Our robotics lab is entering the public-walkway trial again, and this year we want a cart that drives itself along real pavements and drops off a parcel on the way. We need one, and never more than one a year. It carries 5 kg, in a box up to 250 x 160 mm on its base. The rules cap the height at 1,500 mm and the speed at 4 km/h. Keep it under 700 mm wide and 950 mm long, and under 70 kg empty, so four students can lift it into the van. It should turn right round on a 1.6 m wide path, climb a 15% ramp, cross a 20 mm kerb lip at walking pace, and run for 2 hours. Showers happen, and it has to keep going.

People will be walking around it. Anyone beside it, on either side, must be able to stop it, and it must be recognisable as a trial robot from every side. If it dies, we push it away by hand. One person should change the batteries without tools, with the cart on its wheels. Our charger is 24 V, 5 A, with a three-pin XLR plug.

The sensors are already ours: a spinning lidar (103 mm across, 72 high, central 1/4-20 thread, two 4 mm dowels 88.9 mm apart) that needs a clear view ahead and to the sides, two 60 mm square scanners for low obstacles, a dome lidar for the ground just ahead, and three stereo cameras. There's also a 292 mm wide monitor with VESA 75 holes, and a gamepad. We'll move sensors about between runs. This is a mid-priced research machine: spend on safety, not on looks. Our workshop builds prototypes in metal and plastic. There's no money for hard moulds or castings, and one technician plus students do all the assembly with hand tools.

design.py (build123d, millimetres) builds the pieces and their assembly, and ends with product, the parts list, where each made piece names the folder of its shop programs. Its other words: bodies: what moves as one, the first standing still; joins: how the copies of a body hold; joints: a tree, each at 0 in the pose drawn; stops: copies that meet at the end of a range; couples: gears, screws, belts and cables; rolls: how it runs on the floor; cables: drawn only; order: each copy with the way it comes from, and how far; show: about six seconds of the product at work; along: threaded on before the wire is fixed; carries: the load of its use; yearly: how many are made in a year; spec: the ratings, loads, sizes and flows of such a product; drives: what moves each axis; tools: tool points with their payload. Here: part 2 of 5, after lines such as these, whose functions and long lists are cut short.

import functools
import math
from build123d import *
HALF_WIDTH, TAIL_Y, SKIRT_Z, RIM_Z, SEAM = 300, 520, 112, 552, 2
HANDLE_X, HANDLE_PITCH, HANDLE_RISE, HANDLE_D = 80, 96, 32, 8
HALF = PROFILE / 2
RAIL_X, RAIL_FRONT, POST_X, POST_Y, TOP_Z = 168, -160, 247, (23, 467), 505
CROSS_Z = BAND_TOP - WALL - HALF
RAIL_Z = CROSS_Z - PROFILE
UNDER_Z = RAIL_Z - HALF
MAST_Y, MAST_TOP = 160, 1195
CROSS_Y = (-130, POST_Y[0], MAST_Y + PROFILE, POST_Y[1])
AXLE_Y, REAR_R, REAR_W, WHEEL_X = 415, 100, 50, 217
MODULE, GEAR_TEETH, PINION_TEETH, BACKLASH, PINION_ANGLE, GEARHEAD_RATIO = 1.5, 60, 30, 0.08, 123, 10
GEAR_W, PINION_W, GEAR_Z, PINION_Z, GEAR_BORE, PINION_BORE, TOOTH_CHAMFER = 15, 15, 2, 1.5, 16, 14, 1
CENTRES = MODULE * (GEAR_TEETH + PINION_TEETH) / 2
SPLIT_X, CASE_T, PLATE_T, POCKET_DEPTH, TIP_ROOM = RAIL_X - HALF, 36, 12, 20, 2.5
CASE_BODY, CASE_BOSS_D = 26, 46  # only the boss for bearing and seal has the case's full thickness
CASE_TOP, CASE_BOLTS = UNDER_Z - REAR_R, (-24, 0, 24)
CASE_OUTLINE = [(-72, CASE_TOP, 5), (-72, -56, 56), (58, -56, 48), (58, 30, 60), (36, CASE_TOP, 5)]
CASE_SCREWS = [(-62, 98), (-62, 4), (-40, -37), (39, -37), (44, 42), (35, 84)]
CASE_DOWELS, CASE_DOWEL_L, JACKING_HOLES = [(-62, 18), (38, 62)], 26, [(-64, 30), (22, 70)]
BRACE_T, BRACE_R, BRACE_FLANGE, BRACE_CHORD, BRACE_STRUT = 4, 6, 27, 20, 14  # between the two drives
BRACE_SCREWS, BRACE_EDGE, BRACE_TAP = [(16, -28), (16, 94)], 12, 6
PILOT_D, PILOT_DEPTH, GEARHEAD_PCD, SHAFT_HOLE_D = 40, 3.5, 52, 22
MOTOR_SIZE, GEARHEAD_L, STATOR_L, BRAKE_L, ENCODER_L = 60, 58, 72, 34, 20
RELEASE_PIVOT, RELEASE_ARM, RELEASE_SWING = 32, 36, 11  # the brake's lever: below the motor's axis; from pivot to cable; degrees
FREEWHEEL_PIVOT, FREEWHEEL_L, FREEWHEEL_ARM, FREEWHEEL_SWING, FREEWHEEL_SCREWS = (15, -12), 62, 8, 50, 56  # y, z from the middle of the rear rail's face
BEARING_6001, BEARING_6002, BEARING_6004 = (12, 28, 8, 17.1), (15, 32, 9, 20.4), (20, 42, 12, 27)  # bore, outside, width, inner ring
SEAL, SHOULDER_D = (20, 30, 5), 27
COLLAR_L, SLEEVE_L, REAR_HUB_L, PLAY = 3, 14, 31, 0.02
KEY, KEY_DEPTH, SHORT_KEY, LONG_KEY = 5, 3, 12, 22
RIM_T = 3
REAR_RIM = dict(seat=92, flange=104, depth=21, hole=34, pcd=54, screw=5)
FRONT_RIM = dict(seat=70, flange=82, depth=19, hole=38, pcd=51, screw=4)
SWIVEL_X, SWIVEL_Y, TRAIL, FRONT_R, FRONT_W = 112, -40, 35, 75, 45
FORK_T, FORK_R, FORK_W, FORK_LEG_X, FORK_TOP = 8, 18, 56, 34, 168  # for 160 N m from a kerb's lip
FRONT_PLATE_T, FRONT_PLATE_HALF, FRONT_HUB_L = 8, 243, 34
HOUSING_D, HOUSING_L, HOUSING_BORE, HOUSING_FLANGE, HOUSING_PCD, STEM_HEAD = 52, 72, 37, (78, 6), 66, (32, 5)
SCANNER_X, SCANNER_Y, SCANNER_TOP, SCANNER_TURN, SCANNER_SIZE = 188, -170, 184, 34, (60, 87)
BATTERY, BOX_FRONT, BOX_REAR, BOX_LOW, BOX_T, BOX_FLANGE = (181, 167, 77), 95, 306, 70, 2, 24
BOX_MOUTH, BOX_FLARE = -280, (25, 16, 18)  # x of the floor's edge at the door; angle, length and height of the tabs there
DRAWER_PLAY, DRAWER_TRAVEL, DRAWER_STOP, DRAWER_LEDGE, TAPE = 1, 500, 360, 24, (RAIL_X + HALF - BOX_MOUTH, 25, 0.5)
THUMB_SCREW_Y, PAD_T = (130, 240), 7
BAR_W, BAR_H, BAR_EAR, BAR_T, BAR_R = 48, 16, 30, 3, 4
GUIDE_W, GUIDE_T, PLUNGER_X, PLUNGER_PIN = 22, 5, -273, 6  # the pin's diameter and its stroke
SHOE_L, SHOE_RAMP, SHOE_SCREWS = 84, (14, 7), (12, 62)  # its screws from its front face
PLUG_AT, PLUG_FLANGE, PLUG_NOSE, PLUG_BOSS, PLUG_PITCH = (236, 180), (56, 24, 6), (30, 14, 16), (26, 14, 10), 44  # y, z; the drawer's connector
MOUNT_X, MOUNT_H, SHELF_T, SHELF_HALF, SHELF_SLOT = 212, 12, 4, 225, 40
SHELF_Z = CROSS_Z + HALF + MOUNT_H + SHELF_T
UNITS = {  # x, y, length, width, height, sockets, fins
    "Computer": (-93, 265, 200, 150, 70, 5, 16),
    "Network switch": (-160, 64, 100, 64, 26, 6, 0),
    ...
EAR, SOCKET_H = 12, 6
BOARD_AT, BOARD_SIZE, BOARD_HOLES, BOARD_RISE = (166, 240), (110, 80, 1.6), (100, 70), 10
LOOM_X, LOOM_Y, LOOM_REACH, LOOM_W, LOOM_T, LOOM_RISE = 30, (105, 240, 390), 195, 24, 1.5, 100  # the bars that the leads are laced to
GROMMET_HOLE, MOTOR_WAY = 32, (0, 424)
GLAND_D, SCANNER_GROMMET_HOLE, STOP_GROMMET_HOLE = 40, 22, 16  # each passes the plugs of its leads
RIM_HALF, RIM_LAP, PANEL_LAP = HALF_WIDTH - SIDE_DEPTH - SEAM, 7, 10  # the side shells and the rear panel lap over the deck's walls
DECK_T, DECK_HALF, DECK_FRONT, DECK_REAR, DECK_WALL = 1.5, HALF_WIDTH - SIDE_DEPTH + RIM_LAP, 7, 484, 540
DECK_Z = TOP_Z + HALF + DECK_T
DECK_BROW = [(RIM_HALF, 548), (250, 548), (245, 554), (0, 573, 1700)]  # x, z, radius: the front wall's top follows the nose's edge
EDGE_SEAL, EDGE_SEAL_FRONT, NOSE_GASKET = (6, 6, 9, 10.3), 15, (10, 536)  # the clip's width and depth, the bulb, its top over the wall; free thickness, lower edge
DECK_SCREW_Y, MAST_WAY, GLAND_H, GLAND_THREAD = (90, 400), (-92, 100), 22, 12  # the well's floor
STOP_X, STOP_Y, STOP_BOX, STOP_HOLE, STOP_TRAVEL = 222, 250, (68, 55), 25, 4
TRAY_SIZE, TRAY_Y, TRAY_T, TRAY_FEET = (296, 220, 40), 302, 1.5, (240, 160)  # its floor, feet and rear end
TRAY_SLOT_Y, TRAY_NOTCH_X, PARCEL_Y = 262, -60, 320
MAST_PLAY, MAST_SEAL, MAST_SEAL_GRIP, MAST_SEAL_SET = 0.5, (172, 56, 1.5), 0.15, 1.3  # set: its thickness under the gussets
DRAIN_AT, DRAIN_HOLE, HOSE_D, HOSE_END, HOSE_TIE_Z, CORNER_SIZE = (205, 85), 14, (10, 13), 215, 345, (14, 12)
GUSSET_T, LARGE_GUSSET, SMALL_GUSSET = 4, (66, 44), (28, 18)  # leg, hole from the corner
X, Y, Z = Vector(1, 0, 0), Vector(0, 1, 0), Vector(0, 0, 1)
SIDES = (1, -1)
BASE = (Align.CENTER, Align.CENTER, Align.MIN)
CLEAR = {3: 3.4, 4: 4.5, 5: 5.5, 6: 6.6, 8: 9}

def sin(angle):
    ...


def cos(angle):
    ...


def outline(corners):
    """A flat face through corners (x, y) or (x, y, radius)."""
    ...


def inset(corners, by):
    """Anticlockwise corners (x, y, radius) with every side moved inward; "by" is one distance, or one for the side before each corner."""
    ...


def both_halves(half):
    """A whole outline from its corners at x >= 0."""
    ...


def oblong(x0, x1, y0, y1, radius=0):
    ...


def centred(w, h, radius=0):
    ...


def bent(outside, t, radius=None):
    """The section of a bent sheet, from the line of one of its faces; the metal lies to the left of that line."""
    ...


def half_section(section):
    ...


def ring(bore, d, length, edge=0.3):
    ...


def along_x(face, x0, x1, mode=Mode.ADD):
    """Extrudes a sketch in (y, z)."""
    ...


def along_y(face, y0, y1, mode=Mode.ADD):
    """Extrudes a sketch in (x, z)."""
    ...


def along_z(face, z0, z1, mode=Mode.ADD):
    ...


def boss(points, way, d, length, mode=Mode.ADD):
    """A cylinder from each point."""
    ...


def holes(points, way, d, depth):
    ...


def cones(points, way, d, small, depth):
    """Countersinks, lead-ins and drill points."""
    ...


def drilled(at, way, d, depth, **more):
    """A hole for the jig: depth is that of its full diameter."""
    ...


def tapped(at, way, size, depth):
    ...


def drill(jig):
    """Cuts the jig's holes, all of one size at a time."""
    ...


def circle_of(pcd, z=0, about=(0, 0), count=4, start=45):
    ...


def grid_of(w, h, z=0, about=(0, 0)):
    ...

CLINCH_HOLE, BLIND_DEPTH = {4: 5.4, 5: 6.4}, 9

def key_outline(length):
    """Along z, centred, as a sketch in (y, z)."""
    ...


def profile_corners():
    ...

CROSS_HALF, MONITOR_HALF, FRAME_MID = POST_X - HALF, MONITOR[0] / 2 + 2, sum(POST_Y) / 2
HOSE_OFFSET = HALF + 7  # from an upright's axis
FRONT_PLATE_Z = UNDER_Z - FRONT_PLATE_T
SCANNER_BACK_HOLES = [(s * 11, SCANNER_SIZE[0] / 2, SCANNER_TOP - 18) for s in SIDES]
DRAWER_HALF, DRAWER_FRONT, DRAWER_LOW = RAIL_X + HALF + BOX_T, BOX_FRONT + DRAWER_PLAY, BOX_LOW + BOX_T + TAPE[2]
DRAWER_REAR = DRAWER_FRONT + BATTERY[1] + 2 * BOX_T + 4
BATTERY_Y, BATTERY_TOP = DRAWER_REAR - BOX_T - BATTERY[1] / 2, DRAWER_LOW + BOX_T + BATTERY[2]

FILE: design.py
BAR_Z, GUIDE_Z = BATTERY_TOP + PAD_T, UNDER_Z - GUIDE_T
BAR_SCREWS = [(BATTERY_Y + s * 8, BAR_Z + 21) for s in SIDES]
DRAWER_TOP, SHOE_X = GUIDE_Z - PLUNGER_PIN - 3, PLUNGER_X + PLUNGER_PIN / 2 + DRAWER_STOP  # all but the shoe passes under the plunger's pin
CARRY_SCREWS, SHOE_HOLES = [(s * HANDLE_PITCH / 2, 0) for s in SIDES], [(SHOE_X + x, 0) for x in SHOE_SCREWS]
GUIDE_SCREWS = [(s * RAIL_X, 0) for s in SIDES]
GUIDE_JIG = [*(drilled(p, Z, CLEAR[5], GUIDE_T + 1, countersink=11.4) for p in GUIDE_SCREWS), drilled((PLUNGER_X, 0), Z, 9, GUIDE_T + 5, tap=10, tap_depth=GUIDE_T + 2, pitch=1)]
BOX_SCREWS = [(s * RAIL_X, y) for s in SIDES for y in (BOX_FRONT - 14, BOX_REAR + 14)]
DRAWER_HANDLE = (BATTERY_Y, BATTERY_TOP + 9)
DRAWER_HANDLE_SCREWS = [(DRAWER_HANDLE[0] + s * HANDLE_PITCH / 2, DRAWER_HANDLE[1]) for s in SIDES]
PLUG_SCREWS = [(PLUG_AT[0] + s * PLUG_PITCH / 2, PLUG_AT[1]) for s in SIDES]
SOCKET_X = DRAWER_HALF + 2 * PLUG_FLANGE[2] + PLUG_NOSE[2] + 3


def make_battery_box():
    """A tunnel under the long rails, which runs on to the door, where two flared tabs lead the drawer in. The step in its rear wall guides the drawer, and leaves room for the terminals; two windows there air the batteries."""
    floor, guide, step = BOX_LOW + BOX_T, DRAWER_REAR + DRAWER_PLAY, DRAWER_LOW + DRAWER_LEDGE + 4
    section = [(BOX_REAR + BOX_FLANGE, UNDER_Z), (BOX_REAR, UNDER_Z), (BOX_REAR, step), (guide, step), (guide, floor), (BOX_FRONT, floor), (BOX_FRONT, UNDER_Z), (BOX_FRONT - BOX_FLANGE, UNDER_Z)]
    end, root, (flare, long, high) = RAIL_X + HALF, BOX_MOUTH - BOX_T, BOX_FLARE
    with BuildPart() as box:
        along_x(bent(section, BOX_T), BOX_MOUTH, end)
        along_y(outline([(BOX_MOUTH, SKIRT_Z), (-end, DRAWER_TOP), (-end, UNDER_Z), (BOX_MOUTH, UNDER_Z)]), BOX_FRONT - BOX_FLANGE, BOX_REAR + BOX_FLANGE, Mode.SUBTRACT)
        for y, s in ((BOX_FRONT, -1), (guide, 1)):
            tab = [(BOX_MOUTH, y), (root - 1, y), (root - 1 - long * cos(flare), y + s * long * sin(flare))]
            along_z(bent(tab[::-s], BOX_T), floor + 5, floor + 5 + high)
        fillet([e for e in box.edges() if abs(e.length - BOX_T) < 0.01 and e.center().X < root - long / 2], 4)
        along_z(oblong(BOX_MOUTH + 30, end - 30, BOX_FRONT + 36, guide - 36, 15), BOX_LOW, floor, Mode.SUBTRACT)
        for s in SIDES:
            along_y(oblong(*sorted((s * 10, s * (end - 30))), step + 18, UNDER_Z - 18, 15), BOX_REAR, BOX_REAR + BOX_T, Mode.SUBTRACT)
        holes([(*p, UNDER_Z) for p in BOX_SCREWS], -Z, CLEAR[6], BOX_T)
    return box.part


def make_slide_tape():
    with BuildPart() as tape:
        Box(*TAPE, align=BASE)
    return tape.part


def plug_cutout(x0, x1):
    along_x(Pos(*PLUG_AT) * centred(PLUG_BOSS[0] + 1, PLUG_BOSS[1] + 1, 2), x0, x1, Mode.SUBTRACT)
    holes([(x0, *p) for p in PLUG_SCREWS], X, CLEAR[4], x1 - x0)


def make_battery_drawer():
    """Slides out to the right, with the cart on its wheels. Its tall right wall, notched for the guide, stops on the rail, where two thumb screws hold it; the left one has the plug."""
    bend, half = 2 * BOX_T, DRAWER_HALF
    with BuildPart() as drawer:
        along_y(bent([(-half, RAIL_Z + 12), (-half, DRAWER_LOW), (half, DRAWER_LOW), (half, DRAWER_TOP)], BOX_T), DRAWER_FRONT + bend + 2, DRAWER_REAR - bend - 2)
        along_x(bent([(DRAWER_FRONT, BATTERY_TOP), (DRAWER_FRONT, DRAWER_LOW), (DRAWER_REAR, DRAWER_LOW), (DRAWER_REAR, DRAWER_LOW + DRAWER_LEDGE)], BOX_T), bend + 2 - half, half - bend - 2)
        along_x(oblong(BATTERY_Y - GUIDE_W, BATTERY_Y + GUIDE_W, DRAWER_TOP, CROSS_Z), -half, BOX_T - half, Mode.SUBTRACT)
        fillet(drawer.edges().filter_by(Axis.X).filter_by(lambda e: e.center().Z > DRAWER_TOP - 1), 6)
        holes([(-half, y, RAIL_Z) for y in THUMB_SCREW_Y], X, CLEAR[6], BOX_T)
        holes([(-half, *p) for p in DRAWER_HANDLE_SCREWS], X, CLEAR[4], BOX_T)
        holes([(-half, *p) for p in BAR_SCREWS], X, CLEAR[4], 2 * half)
        plug_cutout(half - BOX_T, half)
    return drawer.part


def make_battery_bar():
    """A channel over both batteries, with its underside on z = 0. It carries the shoe and, over the centre of mass, the handle that the drawer is lifted by."""
    half, edge, bend = DRAWER_HALF - BOX_T, BAR_W / 2, BAR_T + BAR_R + 1.5
    with BuildPart() as bar:
        along_y(bent([(-half, BAR_EAR), (-half, 0), (half, 0), (half, BAR_EAR)], BAR_T, BAR_R), bend - edge, edge - bend)
        along_x(bent([(-edge, BAR_H), (-edge, 0), (edge, 0), (edge, BAR_H)], BAR_T, BAR_R), bend - half, half - bend)
        fillet([e for e in bar.edges() if abs(e.length - BAR_T) < 0.01 and e.center().Z > BAR_H - 1], 3)
        holes([(-half, y - BATTERY_Y, z - BAR_Z) for y, z in BAR_SCREWS], X, CLINCH_HOLE[4], 2 * half)
        holes(CARRY_SCREWS, Z, CLEAR[4], BAR_T)
        holes(SHOE_HOLES, Z, CLEAR[5], BAR_T)
    return bar.part


def make_drawer_guide():
    """Under both long rails and on to the door: the shoe runs under it, so that the drawer can't tip."""
    with BuildPart() as guide:
        along_z(oblong(PLUNGER_X - 12, RAIL_X + HALF, -GUIDE_W / 2, GUIDE_W / 2, 4), 0, GUIDE_T)
        drill(GUIDE_JIG)
    return guide.part


def make_drawer_shoe():
    """Stands on the bar. Its front face stops the drawer on the plunger's pin; on the way in, its ramp lifts the pin."""
    high, tail, (run, drop) = GUIDE_Z - DRAWER_PLAY - BAR_Z - BAR_T, SHOE_X + SHOE_L, SHOE_RAMP
    with BuildPart() as shoe:
        along_y(outline([(SHOE_X, 0), (tail, 0), (tail, high - drop), (tail - run, high, 5), (SHOE_X, high)]), -GUIDE_W / 2, GUIDE_W / 2)
        along_y(oblong(SHOE_HOLES[0][0] + 7, SHOE_HOLES[1][0] - 7, 6, high - 10, 8), -GUIDE_W / 2, GUIDE_W / 2, Mode.SUBTRACT)
        holes(SHOE_HOLES, Z, 6, 10)
    return shoe.part


def make_plunger_body():
    """Screwed into the guide, whose top is z = 0; its spring isn't drawn"""
    bore = PLUNGER_PIN + 0.05
    with BuildPart() as body:
        revolve(half_section([(bore, -GUIDE_T), (10, -GUIDE_T, 0.5), (10, 0), (14, 0), (14, 16), (bore, 16), (bore, 4 + PLUNGER_PIN), (8.2, 4 + PLUNGER_PIN), (8.2, 1), (bore, 1)]))
        spanner_flats(12, 0, 8)
    return body.part


def make_plunger_pin():
    """Its knob is lifted to take the drawer right out."""
    d, tip = PLUNGER_PIN, -GUIDE_T - PLUNGER_PIN
    with BuildPart() as pin:
        revolve(half_section([(0, tip), (d, tip, 1), (d, 1), (8, 1), (8, 4), (d, 4), (d, 16), (14, 16), (14, 20), (24, 23), (24, 28, 2), (0, 28)]))
    return pin.part


def make_socket_bracket():
    """On the left long rail's outer face: holds the socket in the way of the drawer's plug."""
    half, face = PLUG_FLANGE[0] / 2 + 4, RAIL_X + HALF
    with BuildPart() as bracket:
        along_y(bent([(face, RAIL_Z + 12), (face, UNDER_Z), (SOCKET_X, UNDER_Z), (SOCKET_X, PLUG_AT[1] - 16)], BOX_T), PLUG_AT[0] - half, PLUG_AT[0] + half)
        fillet([*bracket.edges().filter_by(Axis.X).group_by(Axis.Z)[0], *bracket.edges().filter_by(Axis.X).group_by(Axis.Z)[-1]], 4)
        holes([(face, y, RAIL_Z) for y, _ in PLUG_SCREWS], X, CLEAR[6], BOX_T)
        plug_cutout(SOCKET_X, SOCKET_X + BOX_T)
    return bracket.part


PLUG_HOLES = [(s * PLUG_PITCH / 2, 0, 0) for s in SIDES]


def connector_flange():
    """Lies on z = 0; the leads leave by the boss behind it."""
    along_z(centred(*PLUG_FLANGE[:2], 3), 0, PLUG_FLANGE[2])
    along_z(centred(*PLUG_BOSS[:2], 2), -PLUG_BOSS[2], 0)
    holes(PLUG_HOLES, Z, 4, PLUG_FLANGE[2])


def make_drawer_plug():
    """Its live contacts lie deep in the nose, and aren't drawn"""
    with BuildPart() as plug:
        connector_flange()
        along_z(centred(*PLUG_NOSE[:2], 3), PLUG_FLANGE[2], PLUG_FLANGE[2] + PLUG_NOSE[2])
        chamfer(plug.edges().group_by(Axis.Z)[-1], 2)
    return plug.part


def make_drawer_socket():
    wide, high, deep = PLUG_NOSE
    mouth = PLUG_FLANGE[2] + deep + 2
    with BuildPart() as socket:
        connector_flange()
        along_z(centred(wide + 7, high + 7, 5), PLUG_FLANGE[2], mouth)
        along_z(centred(wide + 0.4, high + 0.4, 3.2), PLUG_FLANGE[2] + 3, mouth, Mode.SUBTRACT)
        chamfer(socket.faces().sort_by(Axis.Z)[-1].inner_wires()[0].edges(), 1.5)
    return socket.part


BATTERY_WEDGE = (150, 60)
BATTERY_PAD_T, BATTERY_WEDGE_T = 10, 6  # free; they are squeezed to 7 under the bar, and to 4 between and ahead of the batteries


def make_battery_wedge():
    with BuildPart() as wedge:
        along_z(centred(*BATTERY_WEDGE, 3), 0, BATTERY_WEDGE_T)
    return wedge.part


def make_battery_pad():
    with BuildPart() as pad:
        along_z(centred(340, BAR_W - 2 * (BAR_T + BAR_R), 3), 0, BATTERY_PAD_T)
        holes(CARRY_SCREWS + SHOE_HOLES, Z, 12, BATTERY_PAD_T)  # for the screws' heads
    return pad.part


TERMINAL_X, TERMINAL_Z, POST_D, POST_L, FUSE_SIZE = 70, 55, 12, 8, (22, 36, 18)
BOOT_MOUTH = (0, 14, 5.5)
TERMINALS = [(s * TERMINAL_X, BATTERY[1] / 2 + POST_L, TERMINAL_Z) for s in SIDES]


def make_battery():
    """Lies on its side, terminals to the rear."""
    with BuildPart() as battery:
        Box(*BATTERY, align=BASE)
        fillet(battery.edges(), 3)
        boss(TERMINALS, -Y, POST_D, POST_L)
        holes(TERMINALS, -Y, 5, 9)
    return battery.part


def make_main_fuse():
    """Bolted on the plus post, whose end is z = 0, so that no lead is unfused; its skirt covers the post."""
    wide, long, deep = FUSE_SIZE
    with BuildPart() as fuse:
        along_z(oblong(-wide / 2, wide / 2, -wide / 2, long - wide / 2, 3), 1 - POST_L, deep)
        holes([(0, 0)], -Z, POST_D + 2, POST_L)
        holes([(0, 0)], Z, CLEAR[5], deep)
    return fuse.part


def make_fuse_cap():
    """Over the head of the screw in the plus post, which is live ahead of the fuse; it stands on the fuse's cover."""
    with BuildPart() as cap:
        revolve(half_section([(8.1, 0), (15, 0), (15, 7.5, 2), (0, 7.5), (0, 5.5), (8.1, 5.5)]))
    return cap.part


def make_terminal_boot():
    """Grips a post, and leads the cable out sideways; the lug and its M5 screw under it aren't drawn"""
    with BuildPart() as boot:
        revolve(half_section([(POST_D - 0.6, 1 - POST_L), (POST_D + 6, 1 - POST_L), (POST_D + 6, 12, 2), (0, 12), (0, 0), (POST_D - 0.6, 0)]))
        boss([BOOT_MOUTH], -Y, 10, 8)
    return boot.part


# ---------------------------------------------------------------- electronics
def unit_screws(name):
    """Where a unit's ears have their holes, about its middle."""
    _, _, long, wide, *_ = UNITS[name]
    return [(s * (long + EAR) / 2, y, 0) for s in SIDES for y in ((-wide / 3, wide / 3) if wide > 100 else (0,))]


def unit_socket(name, k):
    """The top of a unit's k-th socket or terminal, about its middle."""
    _, _, long, wide, high, count, _ = UNITS[name]
    return Vector((k - (count - 1) / 2) * min((long - 4) / count, 18), 9 - wide / 2, high + SOCKET_H)


def make_unit(name):
    _, _, long, wide, high, count, fins = UNITS[name]
    with BuildPart() as unit:
        along_z(centred(long + 2 * EAR, wide, 3), 0, 2)
        along_z(centred(long, wide, 3), 0, high)
        for k in range(fins):
            along_z(Pos((k - (fins - 1) / 2) * (long - 8) / fins, 10) * centred((long - 8) / fins - 3, wide - 20), high - 10, high, Mode.SUBTRACT)
        for k in range(count):
            along_z(Pos(*tuple(unit_socket(name, k))[:2]) * centred(min(7.5, (long - 5) / count), 10), high, high + SOCKET_H)
        holes(unit_screws(name), Z, CLEAR[4], 2)
    return unit.part


UNIT_SCREWS = [(UNITS[name][0] + x, UNITS[name][1] + y) for name in UNITS for x, y, _ in unit_screws(name)]
BOARD_SCREWS = [p[:2] for p in grid_of(*BOARD_HOLES, about=BOARD_AT)]
MOUNTS = [(s * MOUNT_X, y) for s in SIDES for y in CROSS_Y[1:]] + [(s * (SHELF_SLOT / 2 + 14), CROSS_Y[1]) for s in SIDES]
LOOM_POSTS = [*((s * x, LOOM_Y[0]) for s in SIDES for x in (LOOM_X, LOOM_REACH)), *((x, LOOM_Y[2]) for x in (-LOOM_REACH, LOOM_X, LOOM_REACH))]
LOOM_Z = SHELF_Z + LOOM_RISE
LOOM_TIES = {  # the room for leads over the bar, and the places
    "Loom tie": (34, [(-72, LOOM_Y[0]), (110, LOOM_Y[0]), (-LOOM_X, 290), (LOOM_X, 180), (-120, LOOM_Y[2]), (140, LOOM_Y[2])]),
    "Long loom tie": (60, [(88, LOOM_Y[1]), (LOOM_X, 305), (0, LOOM_Y[2])]),
}
SHELF_JIG = [tapped(p, Z, 4, SHELF_T + 2) for p in UNIT_SCREWS + LOOM_POSTS] + [tapped(p, Z, 3, SHELF_T + 2) for p in BOARD_SCREWS]


def make_shelf():
    """Slotted from the mast to its front edge, so that it slides out to the rear. The units cover its windows, and a key reaches the drives' bolts through two slots."""
    front = POST_Y[0] - HALF
    with BuildPart() as shelf:
        along_z(oblong(-SHELF_HALF, SHELF_HALF, front, POST_Y[1] + HALF, 12), 0, SHELF_T)
        along_z(oblong(-SHELF_SLOT / 2, SHELF_SLOT / 2, front - 10, MAST_Y + SHELF_SLOT / 2, 5), 0, SHELF_T, Mode.SUBTRACT)
        for x, y, long, wide, *_ in UNITS.values():
            if min(long, wide) >= 40:
                along_z(Pos(x, y) * centred(long - 10, wide - 12, 6), 0, SHELF_T, Mode.SUBTRACT)
        for s in SIDES:
            along_z(Pos(s * RAIL_X, AXLE_Y) * centred(12, CASE_BOLTS[-1] - CASE_BOLTS[0] + 12, 6), 0, SHELF_T, Mode.SUBTRACT)
        holes([MOTOR_WAY], Z, GROMMET_HOLE, SHELF_T)
        holes(MOUNTS, Z, CLEAR[5], SHELF_T)
        drill(SHELF_JIG)
    return shelf.part


def make_loom_frame():
    """Bars over the shelf, to which the leads are laced; open toward the mast."""
    half, (front, middle, rear) = LOOM_W / 2, LOOM_Y
    with BuildPart() as frame:
        along_z(oblong(-LOOM_REACH - half, LOOM_REACH + half, rear - half, rear + half, 6), 0, LOOM_T)
        along_z(oblong(LOOM_X, LOOM_REACH, middle - half, middle + half, 6), 0, LOOM_T)
        for s in SIDES:
            along_z(oblong(s * LOOM_X - half, s * LOOM_X + half, front - half, rear + half, 6), 0, LOOM_T)
            along_z(oblong(*sorted((s * (LOOM_X - half), s * (LOOM_REACH + half))), front - half, front + half, 6), 0, LOOM_T)
        holes(LOOM_POSTS, Z, CLEAR[4], LOOM_T)
    return frame.part


def loom_tie(name):
    """Round a bar that runs along x, and the leads on it."""
    room = LOOM_TIES[name][0]
    with BuildPart() as tie:
        along_x(outline([(-LOOM_W / 2 - 1, -1, 1), (LOOM_W / 2 + 1, -1, 1), (LOOM_W / 2 + 1, room + 1, 4), (-LOOM_W / 2 - 1, room + 1, 4)]), -1.8, 1.8)
        along_x(outline([(-LOOM_W / 2, 0), (LOOM_W / 2, 0), (LOOM_W / 2, room, 3), (-LOOM_W / 2, room, 3)]), -1.8, 1.8, Mode.SUBTRACT)
    return tie.part


def make_rubber_mount():
    with BuildPart() as mount:
        revolve(half_section([(0, -6), (5, -6), (5, 0), (16, 0), (16, 2), (14, 6), (16, MOUNT_H - 2), (16, MOUNT_H), (5, MOUNT_H), (5, MOUNT_H - 6), (0, MOUNT_H - 6)]))
    return mount.part


def standoff(d, flats, length):
    with BuildPart() as post:
        with BuildSketch():
            RegularPolygon(flats / 2, 6, major_radius=False)
        extrude(amount=length)
        boss([(0, 0, 0)], -Z, d, 5)
        holes([(0, 0, length)], -Z, d, 7)
    return post.part


BOARD_PLUGS = {  # pin 1 of each connector, about the board's middle
    "supply": (-41, -33), "stop loop": (-30, -33), "first relay": (-9, -33), "second relay": (5, -33), "left brake": (19, -33), "right brake": (33, -33),
    "left encoder": (-41, 33), "right encoder": (-26, 33), "left driver": (-11, 33), "right driver": (7, 33), "charger": (25, 33), "USB": (54, 6),
}


def make_control_board():
    with BuildPart() as board:
        along_z(centred(*BOARD_SIZE[:2], 3), 0, BOARD_SIZE[2])
        holes(grid_of(*BOARD_HOLES), Z, 3.2, BOARD_SIZE[2])
    return board.part


# ---------------------------------------------------------------- drives
PINION_AT = (CENTRES * cos(PINION_ANGLE), CENTRES * sin(PINION_ANGLE))
GEAR_POCKET_D, PINION_POCKET_D = (MODULE * (teeth + 2) + 2 * TIP_ROOM for teeth in (GEAR_TEETH, PINION_TEETH))
PINION_RELIEF = (22, 23)  # diameter and depth, for the pinion's screw
SEAT_END = POCKET_DEPTH + BEARING_6002[2]
WHEEL_Z, HUB_Z = WHEEL_X - SPLIT_X, SEAT_END + SLEEVE_L
NUT_Z = HUB_Z + REAR_HUB_L
LEAD_IN = 0.5
SEAT_FIT, SHAFT_FIT, END_FLOAT = 0.02, 0.01, 0.2  # the casters' seats N7, stem and stub axle g6, the axle m5; one seat of each pair is deeper, so that nothing loads the balls
AXLE_SEAT = BEARING_6002[1] + 0.01  # H7: the drives' bearings are tight on the axle only, and slide into case and plate
CASE_TAP, CASE_DOWEL_DEPTH, GEARHEAD_SINK = 10, 9, (9.5, 5.5)
CASE_JIG = [tapped((x, CASE_TOP, HALF), -Y, 6, 16) for x in CASE_BOLTS]


def lead_in(at, way, d):
    cones([at], way, d + 2 * LEAD_IN, d, LEAD_IN)


def make_gear_case():
    """Packed with grease, and closed with sealing compound on its split face."""
    with BuildPart() as case:
        along_z(outline(CASE_OUTLINE), 0, CASE_BODY)
        boss([(0, 0)], Z, CASE_BOSS_D, CASE_T)
        holes([(0, 0)], Z, GEAR_POCKET_D, POCKET_DEPTH)
        holes([PINION_AT], Z, PINION_POCKET_D, POCKET_DEPTH)
        holes([PINION_AT], Z, *PINION_RELIEF)
        holes([(0, 0)], Z, AXLE_SEAT, SEAT_END)  # 6002
        lead_in((0, 0, POCKET_DEPTH), Z, AXLE_SEAT)
        holes([(0, 0)], Z, SHOULDER_D, CASE_T)
        holes([(0, 0, CASE_T)], -Z, SEAL[1], SEAL[2])  # shaft seal, H8
        lead_in((0, 0, CASE_T), -Z, SEAL[1])
        drill([tapped(p, Z, 4, CASE_TAP) for p in CASE_SCREWS] + [drilled(p, Z, 3.8, CASE_DOWEL_DEPTH, ream=4) for p in CASE_DOWELS] + CASE_JIG)
    return case.part


PLATE_SEAT, PLATE_RELIEF = BEARING_6002[2] + END_FLOAT, BEARING_6002[2] + 1
PLATE_DOWEL_D = 4.03


def make_motor_plate():
    """Closes the gear case, and carries the inner bearing and the gearmotor. The dowels guide it before the teeth meet, and two case screws jack it off."""
    screws = circle_of(GEARHEAD_PCD, about=PINION_AT)
    with BuildPart() as plate:
        along_z(outline(CASE_OUTLINE), -PLATE_T, 0)
        holes([(0, 0)], -Z, AXLE_SEAT, PLATE_SEAT)  # 6002
        lead_in((0, 0, 0), -Z, AXLE_SEAT)
        holes([(0, 0)], -Z, SHOULDER_D, PLATE_RELIEF)
        holes([PINION_AT], -Z, SHAFT_HOLE_D, PLATE_T)
        holes([(*PINION_AT, -PLATE_T)], Z, PILOT_D, PILOT_DEPTH)  # gearhead's pilot, H7
        lead_in((*PINION_AT, -PLATE_T), Z, PILOT_D)
        holes(screws, -Z, CLEAR[5], PLATE_T)
        holes(screws, -Z, *GEARHEAD_SINK)
        holes(CASE_SCREWS, -Z, CLEAR[4], PLATE_T)
        holes(CASE_DOWELS, -Z, PLATE_DOWEL_D, PLATE_T)
        drill([tapped(p, -Z, size, PLATE_T + 2) for size, points in ((4, JACKING_HOLES), (BRACE_TAP, BRACE_SCREWS)) for p in points])
    return plate.part


BRACE_HALF = SPLIT_X - PLATE_T
BRACE_JIG = [drilled((s * BRACE_HALF, s * y, z), -X * s, CLEAR[BRACE_TAP], BRACE_T + 1) for s in SIDES for y, z in BRACE_SCREWS]


def make_drive_brace():
    """A truss between the two motor plates, about the axles' line: it takes the wheels' camber moments, so that they don't twist the long rails."""
    low, top, side = BRACE_SCREWS[0][1] - BRACE_EDGE, BRACE_SCREWS[1][1] + BRACE_EDGE, -BRACE_T / 2
    reach, sill, head, half = BRACE_HALF - BRACE_R - 4 * BRACE_T, low + BRACE_CHORD, top - BRACE_CHORD, BRACE_STRUT / 2
    middle, flank = inset([(0, sill, 0), (reach, head, 0), (-reach, head, 0)], [half, half, 0]), inset([(0, sill, 0), (reach, sill, 0), (reach, head, 0)], [half, 0, 0])
    with BuildPart() as brace:
        along_z(bent([(BRACE_T - BRACE_HALF, -BRACE_FLANGE), (BRACE_T - BRACE_HALF, side), (BRACE_HALF, side), (BRACE_HALF, BRACE_FLANGE)], BRACE_T, BRACE_R), low, top)
        fillet(brace.edges().filter_by(Axis.X).filter_by(lambda e: abs(e.center().Y) > BRACE_FLANGE - 1), 5)
        for window, s in ((middle, 1), (flank, 1), (flank, -1)):
            along_y(outline([(s * x, z, 6) for x, z, _ in window]), side, -side, Mode.SUBTRACT)
        drill(BRACE_JIG)
    return brace.part


def toothed(teeth):
    """A spur gear's outline with 20 degree involute teeth, the first on +x."""
    pitch = MODULE * teeth / 2
    base, root, tip = pitch * cos(20), pitch - 1.25 * MODULE, pitch + MODULE
    involute = lambda r: math.degrees(math.sqrt(r * r - base * base) / base - math.acos(base / r))
    half = lambda r: 90 / teeth - math.degrees(BACKLASH / 2 / pitch) + involute(pitch) - involute(r)
    start = max(base, root + 0.4 * MODULE)
    foot = half(start) + math.degrees(0.25 * MODULE / root)
    at = lambda r, a: Vector(r * cos(a), r * sin(a))
    edges = []
    for k in range(teeth):
        a = 360 * k / teeth
        for s in SIDES:
            edges.append(Edge.make_three_point_arc(*(at(r, a + s * half(r)) for r in (start, pitch, tip))))
            edges.append(Edge.make_line(at(root, a + s * foot), at(start, a + s * half(start))))
        edges.append(Edge.make_line(at(tip, a - half(tip)), at(tip, a + half(tip))))
        edges.append(Edge.make_line(at(root, a + foot), at(root, a + 360 / teeth - foot)))
    return Face(Wire(edges))


def keyway_outline(bore):
    """A hub's keyway (DIN 6885)."""
    floor = bore / 2 + 2.3
    return outline([(0, -KEY / 2), (floor, -KEY / 2, 0.6), (floor, KEY / 2, 0.6), (0, KEY / 2)])


def spur(teeth, bore, width):
    """A stock gear; the ends of its teeth are chamfered, to find their mesh."""
    tip = MODULE * (teeth + 2) + 0.2
    with BuildPart() as wheel:
        along_z(toothed(teeth), 0, width)
        revolve(half_section([(0, 0), (tip, 0, TOOTH_CHAMFER), (tip, width, TOOTH_CHAMFER), (0, width)]), mode=Mode.INTERSECT)
        holes([(0, 0)], Z, bore, width)
        lead_in((0, 0, 0), Z, bore)
        lead_in((0, 0, width), -Z, bore)
        along_z(keyway_outline(bore), 0, width, Mode.SUBTRACT)
    return wheel.part


def make_gear():
    return spur(GEAR_TEETH, GEAR_BORE, GEAR_W)


def make_pinion():
    return spur(PINION_TEETH, PINION_BORE, PINION_W)


AXLE_D, AXLE_END, GEAR_END = BEARING_6002[0], NUT_Z + 19, GEAR_Z + GEAR_W - 0.5
JOURNAL_D = AXLE_D + SHAFT_FIT
AXLE = [(0, -BEARING_6002[2]), (JOURNAL_D, -BEARING_6002[2], 0.5), (JOURNAL_D, 0), (20, 0), (20, GEAR_Z), (GEAR_BORE - PLAY, GEAR_Z), (GEAR_BORE - PLAY, GEAR_END - 0.5), (JOURNAL_D, GEAR_END),
        (JOURNAL_D, SEAT_END), (AXLE_D - PLAY, SEAT_END + 1), (AXLE_D - PLAY, NUT_Z - 1, 0.5), (12, NUT_Z - 1), (12, AXLE_END, 1.2), (0, AXLE_END)]
AXLE_KEYS = [(GEAR_BORE / 2 - KEY_DEPTH, GEAR_Z + 7, SHORT_KEY), (AXLE_D / 2 - KEY_DEPTH, HUB_Z + REAR_HUB_L / 2, LONG_KEY)]  # floor, middle, length


def make_axle():
    """The nut on its M12 end clamps hub, sleeve, bearing, collar and gear against the shoulder."""
    with BuildPart() as axle:
        revolve(half_section(AXLE))
        for floor, middle, length in AXLE_KEYS:
            along_x(Pos(0, middle) * key_outline(length), floor, 10, Mode.SUBTRACT)
    return axle.part


SLEEVE, COLLAR = ring(AXLE_D + 0.05, SEAL[0], SLEEVE_L, 0.5), ring(AXLE_D + 0.05, SEAL[0], COLLAR_L)


def make_sleeve():
    with BuildPart() as sleeve:
        revolve(half_section(SLEEVE))
    return sleeve.part


def make_collar():
    with BuildPart() as collar:
        revolve(half_section(COLLAR))
    return collar.part


def make_seal():
    bore, d, wide = SEAL
    with BuildPart() as seal:
        revolve(half_section([(bore, 1), (bore + 3, 1), (bore + 3, wide - 1.2), (d - 2.4, wide - 1.2), (d - 2.4, 0), (d, 0, 0.4), (d, wide), (bore + 1, wide), (bore, 2.5)]))
    return seal.part

GEARHEAD_END, STATOR_END = -GEARHEAD_L, -GEARHEAD_L - STATOR_L
BRAKE_END = STATOR_END - BRAKE_L
OUTPUT_SHOULDER = PLATE_T + PINION_Z
MOTOR_LEADS = {"motor": GEARHEAD_END - 50, "brake": STATOR_END - 22, "encoder": BRAKE_END - 10}  # z of each plug, on top


def motor_plug(name):
    with Locations((0, MOTOR_SIZE / 2 - 4, MOTOR_LEADS[name])):
        Box(14, 12, 12)


def make_gearhead():
    """The gearmotor's parts lie along -z from the gearhead's flange."""
    with BuildPart() as gearhead:
        revolve(half_section([(17.05, 3), (PILOT_D - PLAY, 3, 0.5), (PILOT_D - PLAY, 0), (MOTOR_SIZE, 0, 0.5), (MOTOR_SIZE, GEARHEAD_END), (44, GEARHEAD_END), (44, -24), (17.05, -24)]))
        along_z(centred(MOTOR_SIZE, MOTOR_SIZE, 6), GEARHEAD_END, GEARHEAD_END + 14)
        holes([(0, 0, GEARHEAD_END)], Z, 44, 20)
        holes(circle_of(GEARHEAD_PCD), -Z, 5, 10)
    return gearhead.part


def make_gearhead_output():
    """Planet carrier and output shaft; the planets aren't drawn"""
    d, end = PINION_BORE - PLAY, OUTPUT_SHOULDER + PINION_W - 0.5
    with BuildPart() as output:
        revolve(half_section([(0, -30), (9, -30), (9, -42), (42, -42), (42, -24.05), (17, -24.05), (17, OUTPUT_SHOULDER), (d, OUTPUT_SHOULDER), (d, end, 0.5), (5, end), (5, end - 12), (0, end - 12)]))
        along_x(Pos(0, OUTPUT_SHOULDER + 7) * key_outline(SHORT_KEY), PINION_BORE / 2 - KEY_DEPTH, 10, Mode.SUBTRACT)
    return output.part


def make_motor_stator():
    with BuildPart() as stator:
        along_z(centred(MOTOR_SIZE, MOTOR_SIZE, 9), STATOR_END, GEARHEAD_END)
        holes([(0, 0, STATOR_END + 10)], Z, 31, STATOR_L - 20)
        holes([(0, 0, STATOR_END)], Z, 8.05, STATOR_L)
        motor_plug("motor")
    return stator.part


def make_motor_rotor():
    """Sun shaft, magnets, brake disc and code disc."""
    steps = [(30, GEARHEAD_END - 10.05, STATOR_END + 10.05), (42, STATOR_END - 4, STATOR_END - 8), (28, BRAKE_END - 8, BRAKE_END - 9)]
    section = [(0, -31), (8, -31), *(c for d, a, b in steps for c in ((8, a), (d, a), (d, b), (8, b))), (8, BRAKE_END - 13), (0, BRAKE_END - 13)]
    with BuildPart() as rotor:
        revolve(half_section(section))
    return rotor.part


def swung(bar, first, last):
    """The room that a lever's outline needs about its pivot, between two stops."""
    return [Rot(0, 0, first + (last - first) * k / 4) * bar for k in range(5)]


RELEASE_AT, RELEASE_BAR = (-RELEASE_PIVOT, STATOR_END - 12), oblong(-RELEASE_ARM - 5, 3.5, -4, 4, 3)  # y, z
RELEASE_CABLE = (0, -RELEASE_PIVOT - RELEASE_ARM, RELEASE_AT[1] - 2)


def make_brake():
    """Spring-applied. Below it are the fork of its release lever, and a stop for a Bowden cable's sheath."""
    with BuildPart() as brake:
        revolve(half_section([(44, STATOR_END), (56, STATOR_END), (56, BRAKE_END, 1), (10, BRAKE_END), (10, STATOR_END - 8.3), (44, STATOR_END - 8.3)]))
        along_x(Pos(*RELEASE_AT) * oblong(-10, 7, -9, 9, 2), -7, 7)
        for room in swung(RELEASE_BAR, 0, RELEASE_SWING):
            along_x(Pos(*RELEASE_AT) * room, -2.05, 2.05, Mode.SUBTRACT)
        boss([(-3, *RELEASE_AT)], X, 3, 6)
        along_z(oblong(-6, 6, RELEASE_CABLE[1] - 6, -20, 3), BRAKE_END + 1, BRAKE_END + 5)
        holes([(0, RELEASE_CABLE[1], BRAKE_END)], Z, 5.2, 6)
        motor_plug("brake")
    return brake.part


def make_brake_lever():
    with BuildPart() as lever:
        along_x(Pos(*RELEASE_AT) * RELEASE_BAR, -2, 2)
        holes([(-2, *RELEASE_AT)], X, 3.05, 4)
    return lever.part


FREEWHEEL_BAR, FREEWHEEL_CABLE_X, FREEWHEEL_LOW = oblong(0, FREEWHEEL_L - 20, -4, 4), 9, -40


def make_freewheel_case():
    """Its back lies on y = 0. Inside are the lever's two detents, and a switch whose two contacts are closed only while the lever is down and the brakes are in service."""
    with BuildPart() as case:
        along_y(centred(FREEWHEEL_SCREWS + 18, 24, 4), 0, 4)
        along_y(oblong(-18, 18, FREEWHEEL_LOW, 12, 4), 0, 30)
        holes([(-13.05, *FREEWHEEL_PIVOT)], X, 20.1, 26.1)
        for room in swung(FREEWHEEL_BAR, -FREEWHEEL_SWING / 2, FREEWHEEL_SWING / 2):
            along_x(Pos(*FREEWHEEL_PIVOT) * room, -3.1, 3.1, Mode.SUBTRACT)
        holes([(s * FREEWHEEL_CABLE_X, FREEWHEEL_PIVOT[0] + FREEWHEEL_ARM, FREEWHEEL_LOW) for s in SIDES], Z, 5.2, FREEWHEEL_PIVOT[1] - FREEWHEEL_LOW)
        holes([(s * FREEWHEEL_SCREWS / 2, 0, 0) for s in SIDES], Y, CLEAR[5], 4)
    return case.part


def make_freewheel_lever():
    """Down for driving; lifted, its drum pulls both brakes' cables, and it stays there."""
    pivot, way = Vector(0, *FREEWHEEL_PIVOT), Vector(0, cos(FREEWHEEL_SWING / 2), -sin(FREEWHEEL_SWING / 2))
    with BuildPart() as lever:
        boss([pivot - X * 13], X, 20, 26)
        along_x(Pos(*FREEWHEEL_PIVOT) * Rot(0, 0, -FREEWHEEL_SWING / 2) * FREEWHEEL_BAR, -3, 3)
        boss([pivot + way * (FREEWHEEL_L - 28)], way, 14, 28)
        fillet(lever.edges().filter_by(GeomType.CIRCLE).sort_by(Axis.Y)[-1], 4)
    return lever.part


def make_encoder():
    end = BRAKE_END - ENCODER_L
    with BuildPart() as encoder:
        revolve(half_section([(32, BRAKE_END), (46, BRAKE_END), (46, end, 2), (0, end), (0, end + 4), (32, end + 4)]))
        motor_plug("encoder")
    return encoder.part


# ---------------------------------------------------------------- wheels and casters
def rim_section(rim):
    """One half of a split rim; z = 0 is the wheel's middle plane."""
    inside = rim["seat"] - 2 * RIM_T
    return [(rim["hole"], 0, 0.3), (rim["seat"], 0, 0.5), (rim["seat"], rim["depth"] - RIM_T), (rim["flange"], rim["depth"] - RIM_T, 0.5), (rim["flange"], rim["depth"], 0.8), (inside, rim["depth"], 1), (inside, RIM_T), (rim["hole"], RIM_T, 0.3)]


def rim_jig(rim):
    return [drilled(p, Z, CLEAR[rim["screw"]], RIM_T + 1) for p in circle_of(rim["pcd"])]


def hub_jig(rim):
    return [tapped(p, -Z, rim["screw"], HUB_FLANGE_T + 2) for p in circle_of(rim["pcd"], -RIM_T)]


def hub_outside(rim, boss_d, low, high):
    """From the inner end to the outer one: boss, flange, and the spigot for both rim halves."""
    flange, back, spigot = rim["pcd"] + 2.5 * rim["screw"] + 1, -RIM_T - HUB_FLANGE_T, rim["hole"] - 0.1
    return [(boss_d, low, 0.5), (boss_d, back), (flange, back, 0.5), (flange, -RIM_T, 0.5), (spigot, -RIM_T), (spigot, high, 0.8)]


def two_seats(bearing, low, high, shoulder):
    """A bore with a bearing seat (N7) at each end, from high to low."""
    d, wide = bearing[1] - SEAT_FIT, bearing[2]
    return [(d, high, LEAD_IN), (d, high - wide - END_FLOAT), (shoulder, high - wide - END_FLOAT), (shoulder, low + wide), (d, low + wide), (d, low, LEAD_IN)]


HUB_FLANGE_T = 7
REAR_HUB = [*hub_outside(REAR_RIM, 30, HUB_Z - WHEEL_Z, NUT_Z - WHEEL_Z), (AXLE_D, NUT_Z - WHEEL_Z, LEAD_IN), (AXLE_D, HUB_Z - WHEEL_Z, LEAD_IN)]
FRONT_HUB = [*hub_outside(FRONT_RIM, 38, -FRONT_HUB_L / 2, FRONT_HUB_L / 2), *two_seats(BEARING_6001, -FRONT_HUB_L / 2, FRONT_HUB_L / 2, 24)]


def rim_half(rim):
    with BuildPart() as half:
        revolve(half_section(rim_section(rim)))
        drill(rim_jig(rim))
    return half.part


def make_rear_rim():
    return rim_half(REAR_RIM)


def make_front_rim():
    return rim_half(FRONT_RIM)


def make_rear_hub():
    with BuildPart() as hub:
        revolve(half_section(REAR_HUB))
        along_z(keyway_outline(AXLE_D), HUB_Z - WHEEL_Z, NUT_Z - WHEEL_Z, Mode.SUBTRACT)
        drill(hub_jig(REAR_RIM))
    return hub.part


def make_front_hub():
    with BuildPart() as hub:
        revolve(half_section(FRONT_HUB))
        drill(hub_jig(FRONT_RIM))
    return hub.part


def tyre(rim, radius, width):
    """Ribbed, and drawn free: the rim's seat stretches it, and the flanges squeeze its beads."""
    seat, flange, bead = rim["seat"] / 2 - 0.5, rim["flange"] / 2, rim["depth"] - RIM_T + 1
    half = [(bead, seat), (bead, flange + 0.5), (width / 2, flange + 5, 5), (width / 2, radius, 0.4 * width)]
    with BuildPart() as rubber:
        revolve(Plane.XZ * outline([(c[1], c[0], *c[2:]) for c in both_halves(half)]))
        for z, drop in ((4, 0), (-4, 0), (12, 1.5), (-12, 1.5)):
            with Locations((0, 0, z)):
                Torus(radius - drop, 1.2, mode=Mode.SUBTRACT)
    return rubber.part


HUB_END = FRONT_HUB_L / 2
STUB_ENDS = (-FORK_LEG_X - FORK_T - 20, HUB_END + 14)  # z runs from the fork's leg to the wheel's nut
STUB_AXLE = [(0, STUB_ENDS[0]), (12, STUB_ENDS[0], 1.2), (12, -FORK_LEG_X), (24, -FORK_LEG_X, 0.3), (24, -HUB_END - 6), (17, -HUB_END - 2.5), (17, -HUB_END), (BEARING_6001[0] - SHAFT_FIT, -HUB_END),
             (BEARING_6001[0] - SHAFT_FIT, HUB_END - 2.5, 0.4), (10, HUB_END - 2.5), (10, STUB_ENDS[1], 1), (0, STUB_ENDS[1])]
WHEEL_SPACER = ring(BEARING_6001[0] + 0.1, 16, FRONT_HUB_L - 2 * BEARING_6001[2])
STUB_FLATS, STEM_FLATS = 21, 27


def spanner_flats(across, z0, z1):
    for s in SIDES:
        along_z(Pos(0, s * (across / 2 + 5)) * centred(30, 10), z0, z1, Mode.SUBTRACT)


def make_stub_axle():
    """Its collar has flats, to hold it while its locknuts are tightened."""
    with BuildPart() as stub:
        revolve(half_section(STUB_AXLE))
        spanner_flats(STUB_FLATS, -FORK_LEG_X, -HUB_END)
    return stub.part


def make_wheel_spacer():
    with BuildPart() as spacer:
        revolve(half_section(WHEEL_SPACER))
    return spacer.part


STEM_D = BEARING_6004[0]
FORK_JIG = [drilled((0, 0, FORK_TOP), -Z, STEM_D + 0.2, FORK_T + 1)]


def make_fork():
    """One-sided: a crown under the swivel, and a leg that trails down to the stub axle. The stem's hole lies near the bend, and is drilled after it."""
    edge, outer, tip, foot = FORK_W / 2, FORK_LEG_X + FORK_T, -22, FRONT_R - 17
    knee = FORK_TOP - FORK_T - FORK_R - 20
    with BuildPart() as fork:
        along_y(bent([(outer, foot), (outer, FORK_TOP), (tip, FORK_TOP)], FORK_T, FORK_R), -edge, TRAIL + 30)
        along_x(outline([(edge, FORK_TOP), (-edge, FORK_TOP), (-edge, knee, 20), (TRAIL - 10, foot, 16), (TRAIL + 26, foot, 14), (edge, knee, 20)]), tip, outer, Mode.INTERSECT)
        fillet(fork.edges().filter_by(Axis.Z).group_by(Axis.X)[0], 20)
        holes([(FORK_LEG_X, TRAIL, FRONT_R)], X, 12.3, FORK_T)
        drill(FORK_JIG)
    return fork.part


HOUSING_Z = FORK_TOP + COLLAR_L
STEM_NUT_Z = HOUSING_Z + HOUSING_L
STEM_L = STEM_NUT_Z - FORK_TOP + FORK_T
STEM_WASHER, STEM_END = (13, 30, 6), 22  # DIN 7349, to bridge the bearing's bore
STEM = [(0, -STEM_HEAD[1]), (STEM_HEAD[0], -STEM_HEAD[1], 0.8), (STEM_HEAD[0], 0, 0.3), (STEM_D - SHAFT_FIT, 0), (STEM_D - SHAFT_FIT, STEM_L - 1, 0.5), (12, STEM_L - 1), (12, STEM_L + STEM_END, 1.2), (0, STEM_L + STEM_END)]
SWIVEL_COLLAR, SWIVEL_SPACER = ring(STEM_D + 0.05, 26, COLLAR_L), ring(STEM_D + 0.1, 26, HOUSING_L - 2 * BEARING_6004[2])
FLANGE_TOP = FRONT_PLATE_Z - HOUSING_Z
FLANGE_LOW = FLANGE_TOP - HOUSING_FLANGE[1]
HOUSING = [(HOUSING_D, 0, 0.8), (HOUSING_D, FLANGE_LOW), (HOUSING_FLANGE[0], FLANGE_LOW, 0.5), (HOUSING_FLANGE[0], FLANGE_TOP, 0.5), (HOUSING_D, FLANGE_TOP), (HOUSING_D, HOUSING_L, 0.5),
           *two_seats(BEARING_6004, 0, HOUSING_L, HOUSING_BORE)]
HOUSING_JIG = [drilled(p, -Z, CLEAR[5], HOUSING_FLANGE[1] + 1) for p in circle_of(HOUSING_PCD, FLANGE_TOP)]


def make_stem():
    """Its head, with flats for a spanner, lies under the fork's crown."""
    with BuildPart() as stem:
        revolve(half_section(STEM))
        spanner_flats(STEM_FLATS, -STEM_HEAD[1], 0)
    return stem.part


def make_swivel_collar():
    with BuildPart() as collar:
        revolve(half_section(SWIVEL_COLLAR))
    return collar.part


def make_swivel_spacer():
    with BuildPart() as spacer:
        revolve(half_section(SWIVEL_SPACER))
    return spacer.part


def make_swivel_housing():
    with BuildPart() as housing:
        revolve(half_section(HOUSING))
        drill(HOUSING_JIG)
    return housing.part


SCANNER_LEVELS = (SCANNER_TOP, SCANNER_TOP - 41, SCANNER_TOP - 69, SCANNER_TOP - SCANNER_SIZE[1])


def make_scanner_base():
    """The scanner hangs upside down and looks to -y; a pillar stands in its blind sector."""
    with BuildPart() as base:
        along_z(centred(SCANNER_SIZE[0], SCANNER_SIZE[0], 5), SCANNER_LEVELS[1], SCANNER_LEVELS[0])
        along_z(oblong(-10, 10, 27, SCANNER_SIZE[0] / 2), SCANNER_LEVELS[2], SCANNER_LEVELS[1])
        holes(SCANNER_BACK_HOLES, -Y, 4, 8)
    return base.part


def make_scanner_window():
    with BuildPart() as window:
        revolve(half_section([(0, SCANNER_LEVELS[2]), (53, SCANNER_LEVELS[2]), (48, SCANNER_LEVELS[1]), (0, SCANNER_LEVELS[1])]))
    return window.part


def make_scanner_cap():
    with BuildPart() as cap:
        revolve(Plane.XZ * outline([(0, SCANNER_LEVELS[3]), (SCANNER_SIZE[0] / 2, SCANNER_LEVELS[3], 8), (SCANNER_SIZE[0] / 2, SCANNER_LEVELS[2], 2), (0, SCANNER_LEVELS[2])]))
    return cap.part


# ---------------------------------------------------------------- deck
def stop_screws(side):
    """The outer one goes into the side rail, bedded in sealant; the inner one into a blind clinch nut."""
    return [(side * (STOP_X + s * STOP_HOLE), STOP_Y - side * s * STOP_HOLE) for s in SIDES]


DECK_SCREWS = [(s * POST_X, y) for s in SIDES for y in DECK_SCREW_Y]
TRAY_SCREWS = [p[:2] for p in grid_of(*TRAY_FEET, about=(0, TRAY_Y))]
GUSSET_SCREWS = [(s * (HALF + LARGE_GUSSET[1]), MAST_Y) for s in SIDES]
CLINCH_NUTS = TRAY_SCREWS + GUSSET_SCREWS + [stop_screws(s)[1] for s in SIDES]
WAY_PLACES = [p[:2] for p in circle_of(16, count=6, start=0)]  # of the cables in the shelf's grommet
MAST_LEADS = [(x, y, d) for (x, y, _), d in zip([*circle_of(23, count=7, start=0), (0, 0, 0)], (3, 4, 4, 5, 3.5, 6, 6, 4))]  # in the gland
STOP_LEAD = [(0, 0, 5)]
DRAINS = [(s * DRAIN_AT[0], y) for s in SIDES for y in (DRAIN_AT[1], 2 * FRAME_MID - DRAIN_AT[1])]
HOSE_ENDS = [(s * POST_X, y) for s in SIDES for y in (POST_Y[0] + HOSE_OFFSET, POST_Y[1] - HOSE_OFFSET)]


def round_mast(gap):
    """The profile's outline at a distance: a hole with a tongue in each slot."""
    return outline(inset(profile_corners(), -gap))


def make_deck():
    """A shallow well on the upper rails, sealed at the mast and the corners, with a drain near each corner. Its walls end under the shells' rims, and behind the nose's edge."""
    low, top, bend = DECK_Z - DECK_T, DECK_WALL, 2 * DECK_T + 3
    with BuildPart() as deck:
        along_y(bent([(-DECK_HALF, top), (-DECK_HALF, low), (DECK_HALF, low), (DECK_HALF, top)], DECK_T), DECK_FRONT + bend, DECK_REAR - bend)
        along_x(bent([(DECK_FRONT, DECK_BROW[-1][1]), (DECK_FRONT, low), (DECK_REAR, low), (DECK_REAR, top)], DECK_T), -RIM_HALF, RIM_HALF)
        along_y(outline(both_halves([(DECK_HALF, low), (DECK_HALF, top), *DECK_BROW])), DECK_FRONT, DECK_REAR, Mode.INTERSECT)
        along_z(Pos(0, MAST_Y) * round_mast(MAST_PLAY), low, DECK_Z, Mode.SUBTRACT)
        through = lambda points, d: holes([(*p, low) for p in points], Z, d, DECK_T)
        through(DECK_SCREWS + [stop_screws(s)[0] for s in SIDES], CLEAR[5])
        through(CLINCH_NUTS, CLINCH_HOLE[5])
        through([MAST_WAY], GLAND_D + 0.5)
        through([(s * STOP_X, STOP_Y) for s in SIDES], STOP_GROMMET_HOLE)
        through(DRAINS, DRAIN_HOLE)
    return deck.part


def make_deck_seal():
    """Clipped on the deck's side and rear walls, with moulded corners; drawn free: the rims squeeze its bulb by 1.5 mm."""
    (wide, deep, bulb, top), x, y = EDGE_SEAL, DECK_HALF - DECK_T / 2, DECK_REAR - DECK_T / 2
    with BuildPart() as seal:
        with BuildLine(Plane.XY.offset(DECK_WALL)) as way:
            FilletPolyline((-x, EDGE_SEAL_FRONT), (-x, y), (x, y), (x, EDGE_SEAL_FRONT), radius=5)
        with BuildSketch(Plane((-x, EDGE_SEAL_FRONT, DECK_WALL), X, -Y)):
            add(oblong(-wide / 2, wide / 2, -deep, bulb / 2))
            with Locations((0, top - bulb / 2)):
                Circle(bulb / 2)
            add(oblong(0.1 - DECK_T / 2, DECK_T / 2 - 0.1, -deep, 0), mode=Mode.SUBTRACT)
        sweep(path=way.wire())
    return seal.part


def make_nose_gasket():
    """Closed-cell foam, glued on the deck's front wall; drawn free: the nose's edge sinks 3 mm into it."""
    with BuildPart() as gasket:
        along_z(outline(both_halves([(RIM_HALF, NOSE_GASKET[1]), *DECK_BROW])), 0, NOSE_GASKET[0])
    return gasket.part


def make_deck_gland():
    """Stands on the deck, z = 0, with its mouth above any water. It goes round leads whose plugs have passed the bare hole; its split isn't drawn"""
    with BuildPart() as gland:
        revolve(half_section([(0, -GLAND_THREAD), (GLAND_D, -GLAND_THREAD, 1), (GLAND_D, 0), (52, 0), (52, 5, 1), (44, 5), (44, GLAND_H, 4), (0, GLAND_H)]))
        for x, y, d in MAST_LEADS:
            holes([(x, y, -GLAND_THREAD)], Z, d, GLAND_THREAD + GLAND_H)
    return gland.part


def make_mast_seal():
    """Glued on the deck under both gussets; it is tight on the mast, and its tongues shut the four slots."""
    with BuildPart() as seal:
        along_z(centred(*MAST_SEAL[:2], 10), 0, MAST_SEAL[2])
        along_z(round_mast(-MAST_SEAL_GRIP), 0, MAST_SEAL[2], Mode.SUBTRACT)
        holes([(x, 0) for x, _ in GUSSET_SCREWS], Z, CLEAR[5], MAST_SEAL[2])
    return seal.part


def make_deck_corner():
    """Bedded in sealant, it shuts a folded corner of the well, whose walls are x = 0 and y = 0."""
    wide, high = CORNER_SIZE
    with BuildPart() as corner:
        along_z(outline([(0, 0), (wide, 0), (wide, wide, 5), (0, wide)]), 0, high)
        fillet(corner.edges().group_by(Axis.Z)[0].filter_by(lambda e: min(e.center().X, e.center().Y) < 0.01), DECK_T + 0.2)
    return corner.part


SPOUT_L, HOSE_TOP = 22, -8


def make_drain_spout():
    """Bonded by its flange under the deck, z = 0. Its spigot ends below the well's floor, so that no water stands there."""
    tail, spigot, top = HOSE_D[0] + 0.4, DRAIN_HOLE - 0.2, DECK_T - 0.3
    with BuildPart() as spout:
        revolve(half_section([(7, -SPOUT_L), (tail, -SPOUT_L, 0.8), (tail, HOSE_TOP), (DRAIN_HOLE, -2), (DRAIN_HOLE + 12, -2), (DRAIN_HOLE + 12, 0), (spigot, 0), (spigot, top), (7, top, 1)]))
    return spout.part


def make_drain_hose():
    """From a spout, whose axis is z, over to an upright, and down it to below the shelf."""
    reach, knee = math.dist(DRAINS[0], HOSE_ENDS[0]), -SPOUT_L - 18
    with BuildPart() as hose:
        with BuildLine() as way:
            FilletPolyline((0, 0, HOSE_TOP), (0, 0, knee), (reach, 0, knee - reach), (reach, 0, HOSE_END - DECK_Z), radius=35)
        with BuildSketch(Plane.XY.offset(HOSE_TOP)):
            Circle(HOSE_D[1] / 2)
            Circle(HOSE_D[0] / 2, mode=Mode.SUBTRACT)
        sweep(path=way.line)
    return hose.part


def make_tray():
    """For the parcel, which lies behind the gamepad; with a slot in each end for a strap."""
    long, wide, high = TRAY_SIZE
    bend = 2 * TRAY_T + 1.5
    with BuildPart() as tray:
        along_y(bent([(-long / 2, high), (-long / 2, 0), (long / 2, 0), (long / 2, high)], TRAY_T), bend - wide / 2, wide / 2 - bend)
        along_x(bent([(-wide / 2, high), (-wide / 2, 0), (wide / 2, 0), (wide / 2, high)], TRAY_T), bend - long / 2, long / 2 - bend)
        fillet([e for e in tray.edges().group_by(Axis.Z)[-1] if abs(e.length - TRAY_T) < 0.01], 4)
        along_x(Pos(TRAY_SLOT_Y - TRAY_Y, high - 12) * centred(105, 12, 4), -long / 2, long / 2, Mode.SUBTRACT)
        along_y(Pos(TRAY_NOTCH_X, high - 9) * centred(6, 12, 2), -wide / 2, TRAY_T - wide / 2, Mode.SUBTRACT)
        holes(grid_of(*TRAY_FEET), Z, CLEAR[5], TRAY_T)
    return tray.part


STOP_FLOOR, STOP_NECK = 7, 8


def make_stop_box():
    wide, high = STOP_BOX
    screws = [(s * STOP_HOLE, -s * STOP_HOLE, 0) for s in SIDES]
    with BuildPart() as box:
        along_z(centred(wide, wide, 5), 0, high)
        fillet(box.edges().group_by(Axis.Z)[-1], 2)
        holes([(0, 0, high - 24)], Z, 22.3, 24)  # 22 mm panel hole
        holes([(0, 0)], Z, 24, STOP_FLOOR)  # cable entry
        holes(screws, Z, CLEAR[5], high)
        holes([(x, y, STOP_FLOOR) for x, y, _ in screws], Z, 11, high)
    return box.part


def make_stop_bezel():
    """The switch's body in the box's hole; z = 0 is the box's top."""
    with BuildPart() as bezel:
        revolve(half_section([(0, -24), (22.3, -24), (22.3, 0), (30, 0), (30, STOP_NECK, 1), (14.05, STOP_NECK), (14.05, -6), (18.2, -6), (18.2, -10 - STOP_TRAVEL), (0, -10 - STOP_TRAVEL)]))
    return bezel.part


def make_stop_button():
    under = STOP_NECK + STOP_TRAVEL + 1
    with BuildPart() as button:
        revolve(Plane.XZ * outline([(0, -10), (9, -10), (9, -6), (7, -6), (7, under), (20, under, 1), (20, under + 7, 3), (10, under + 10, 20), (0, under + 10)]))
    return button.part
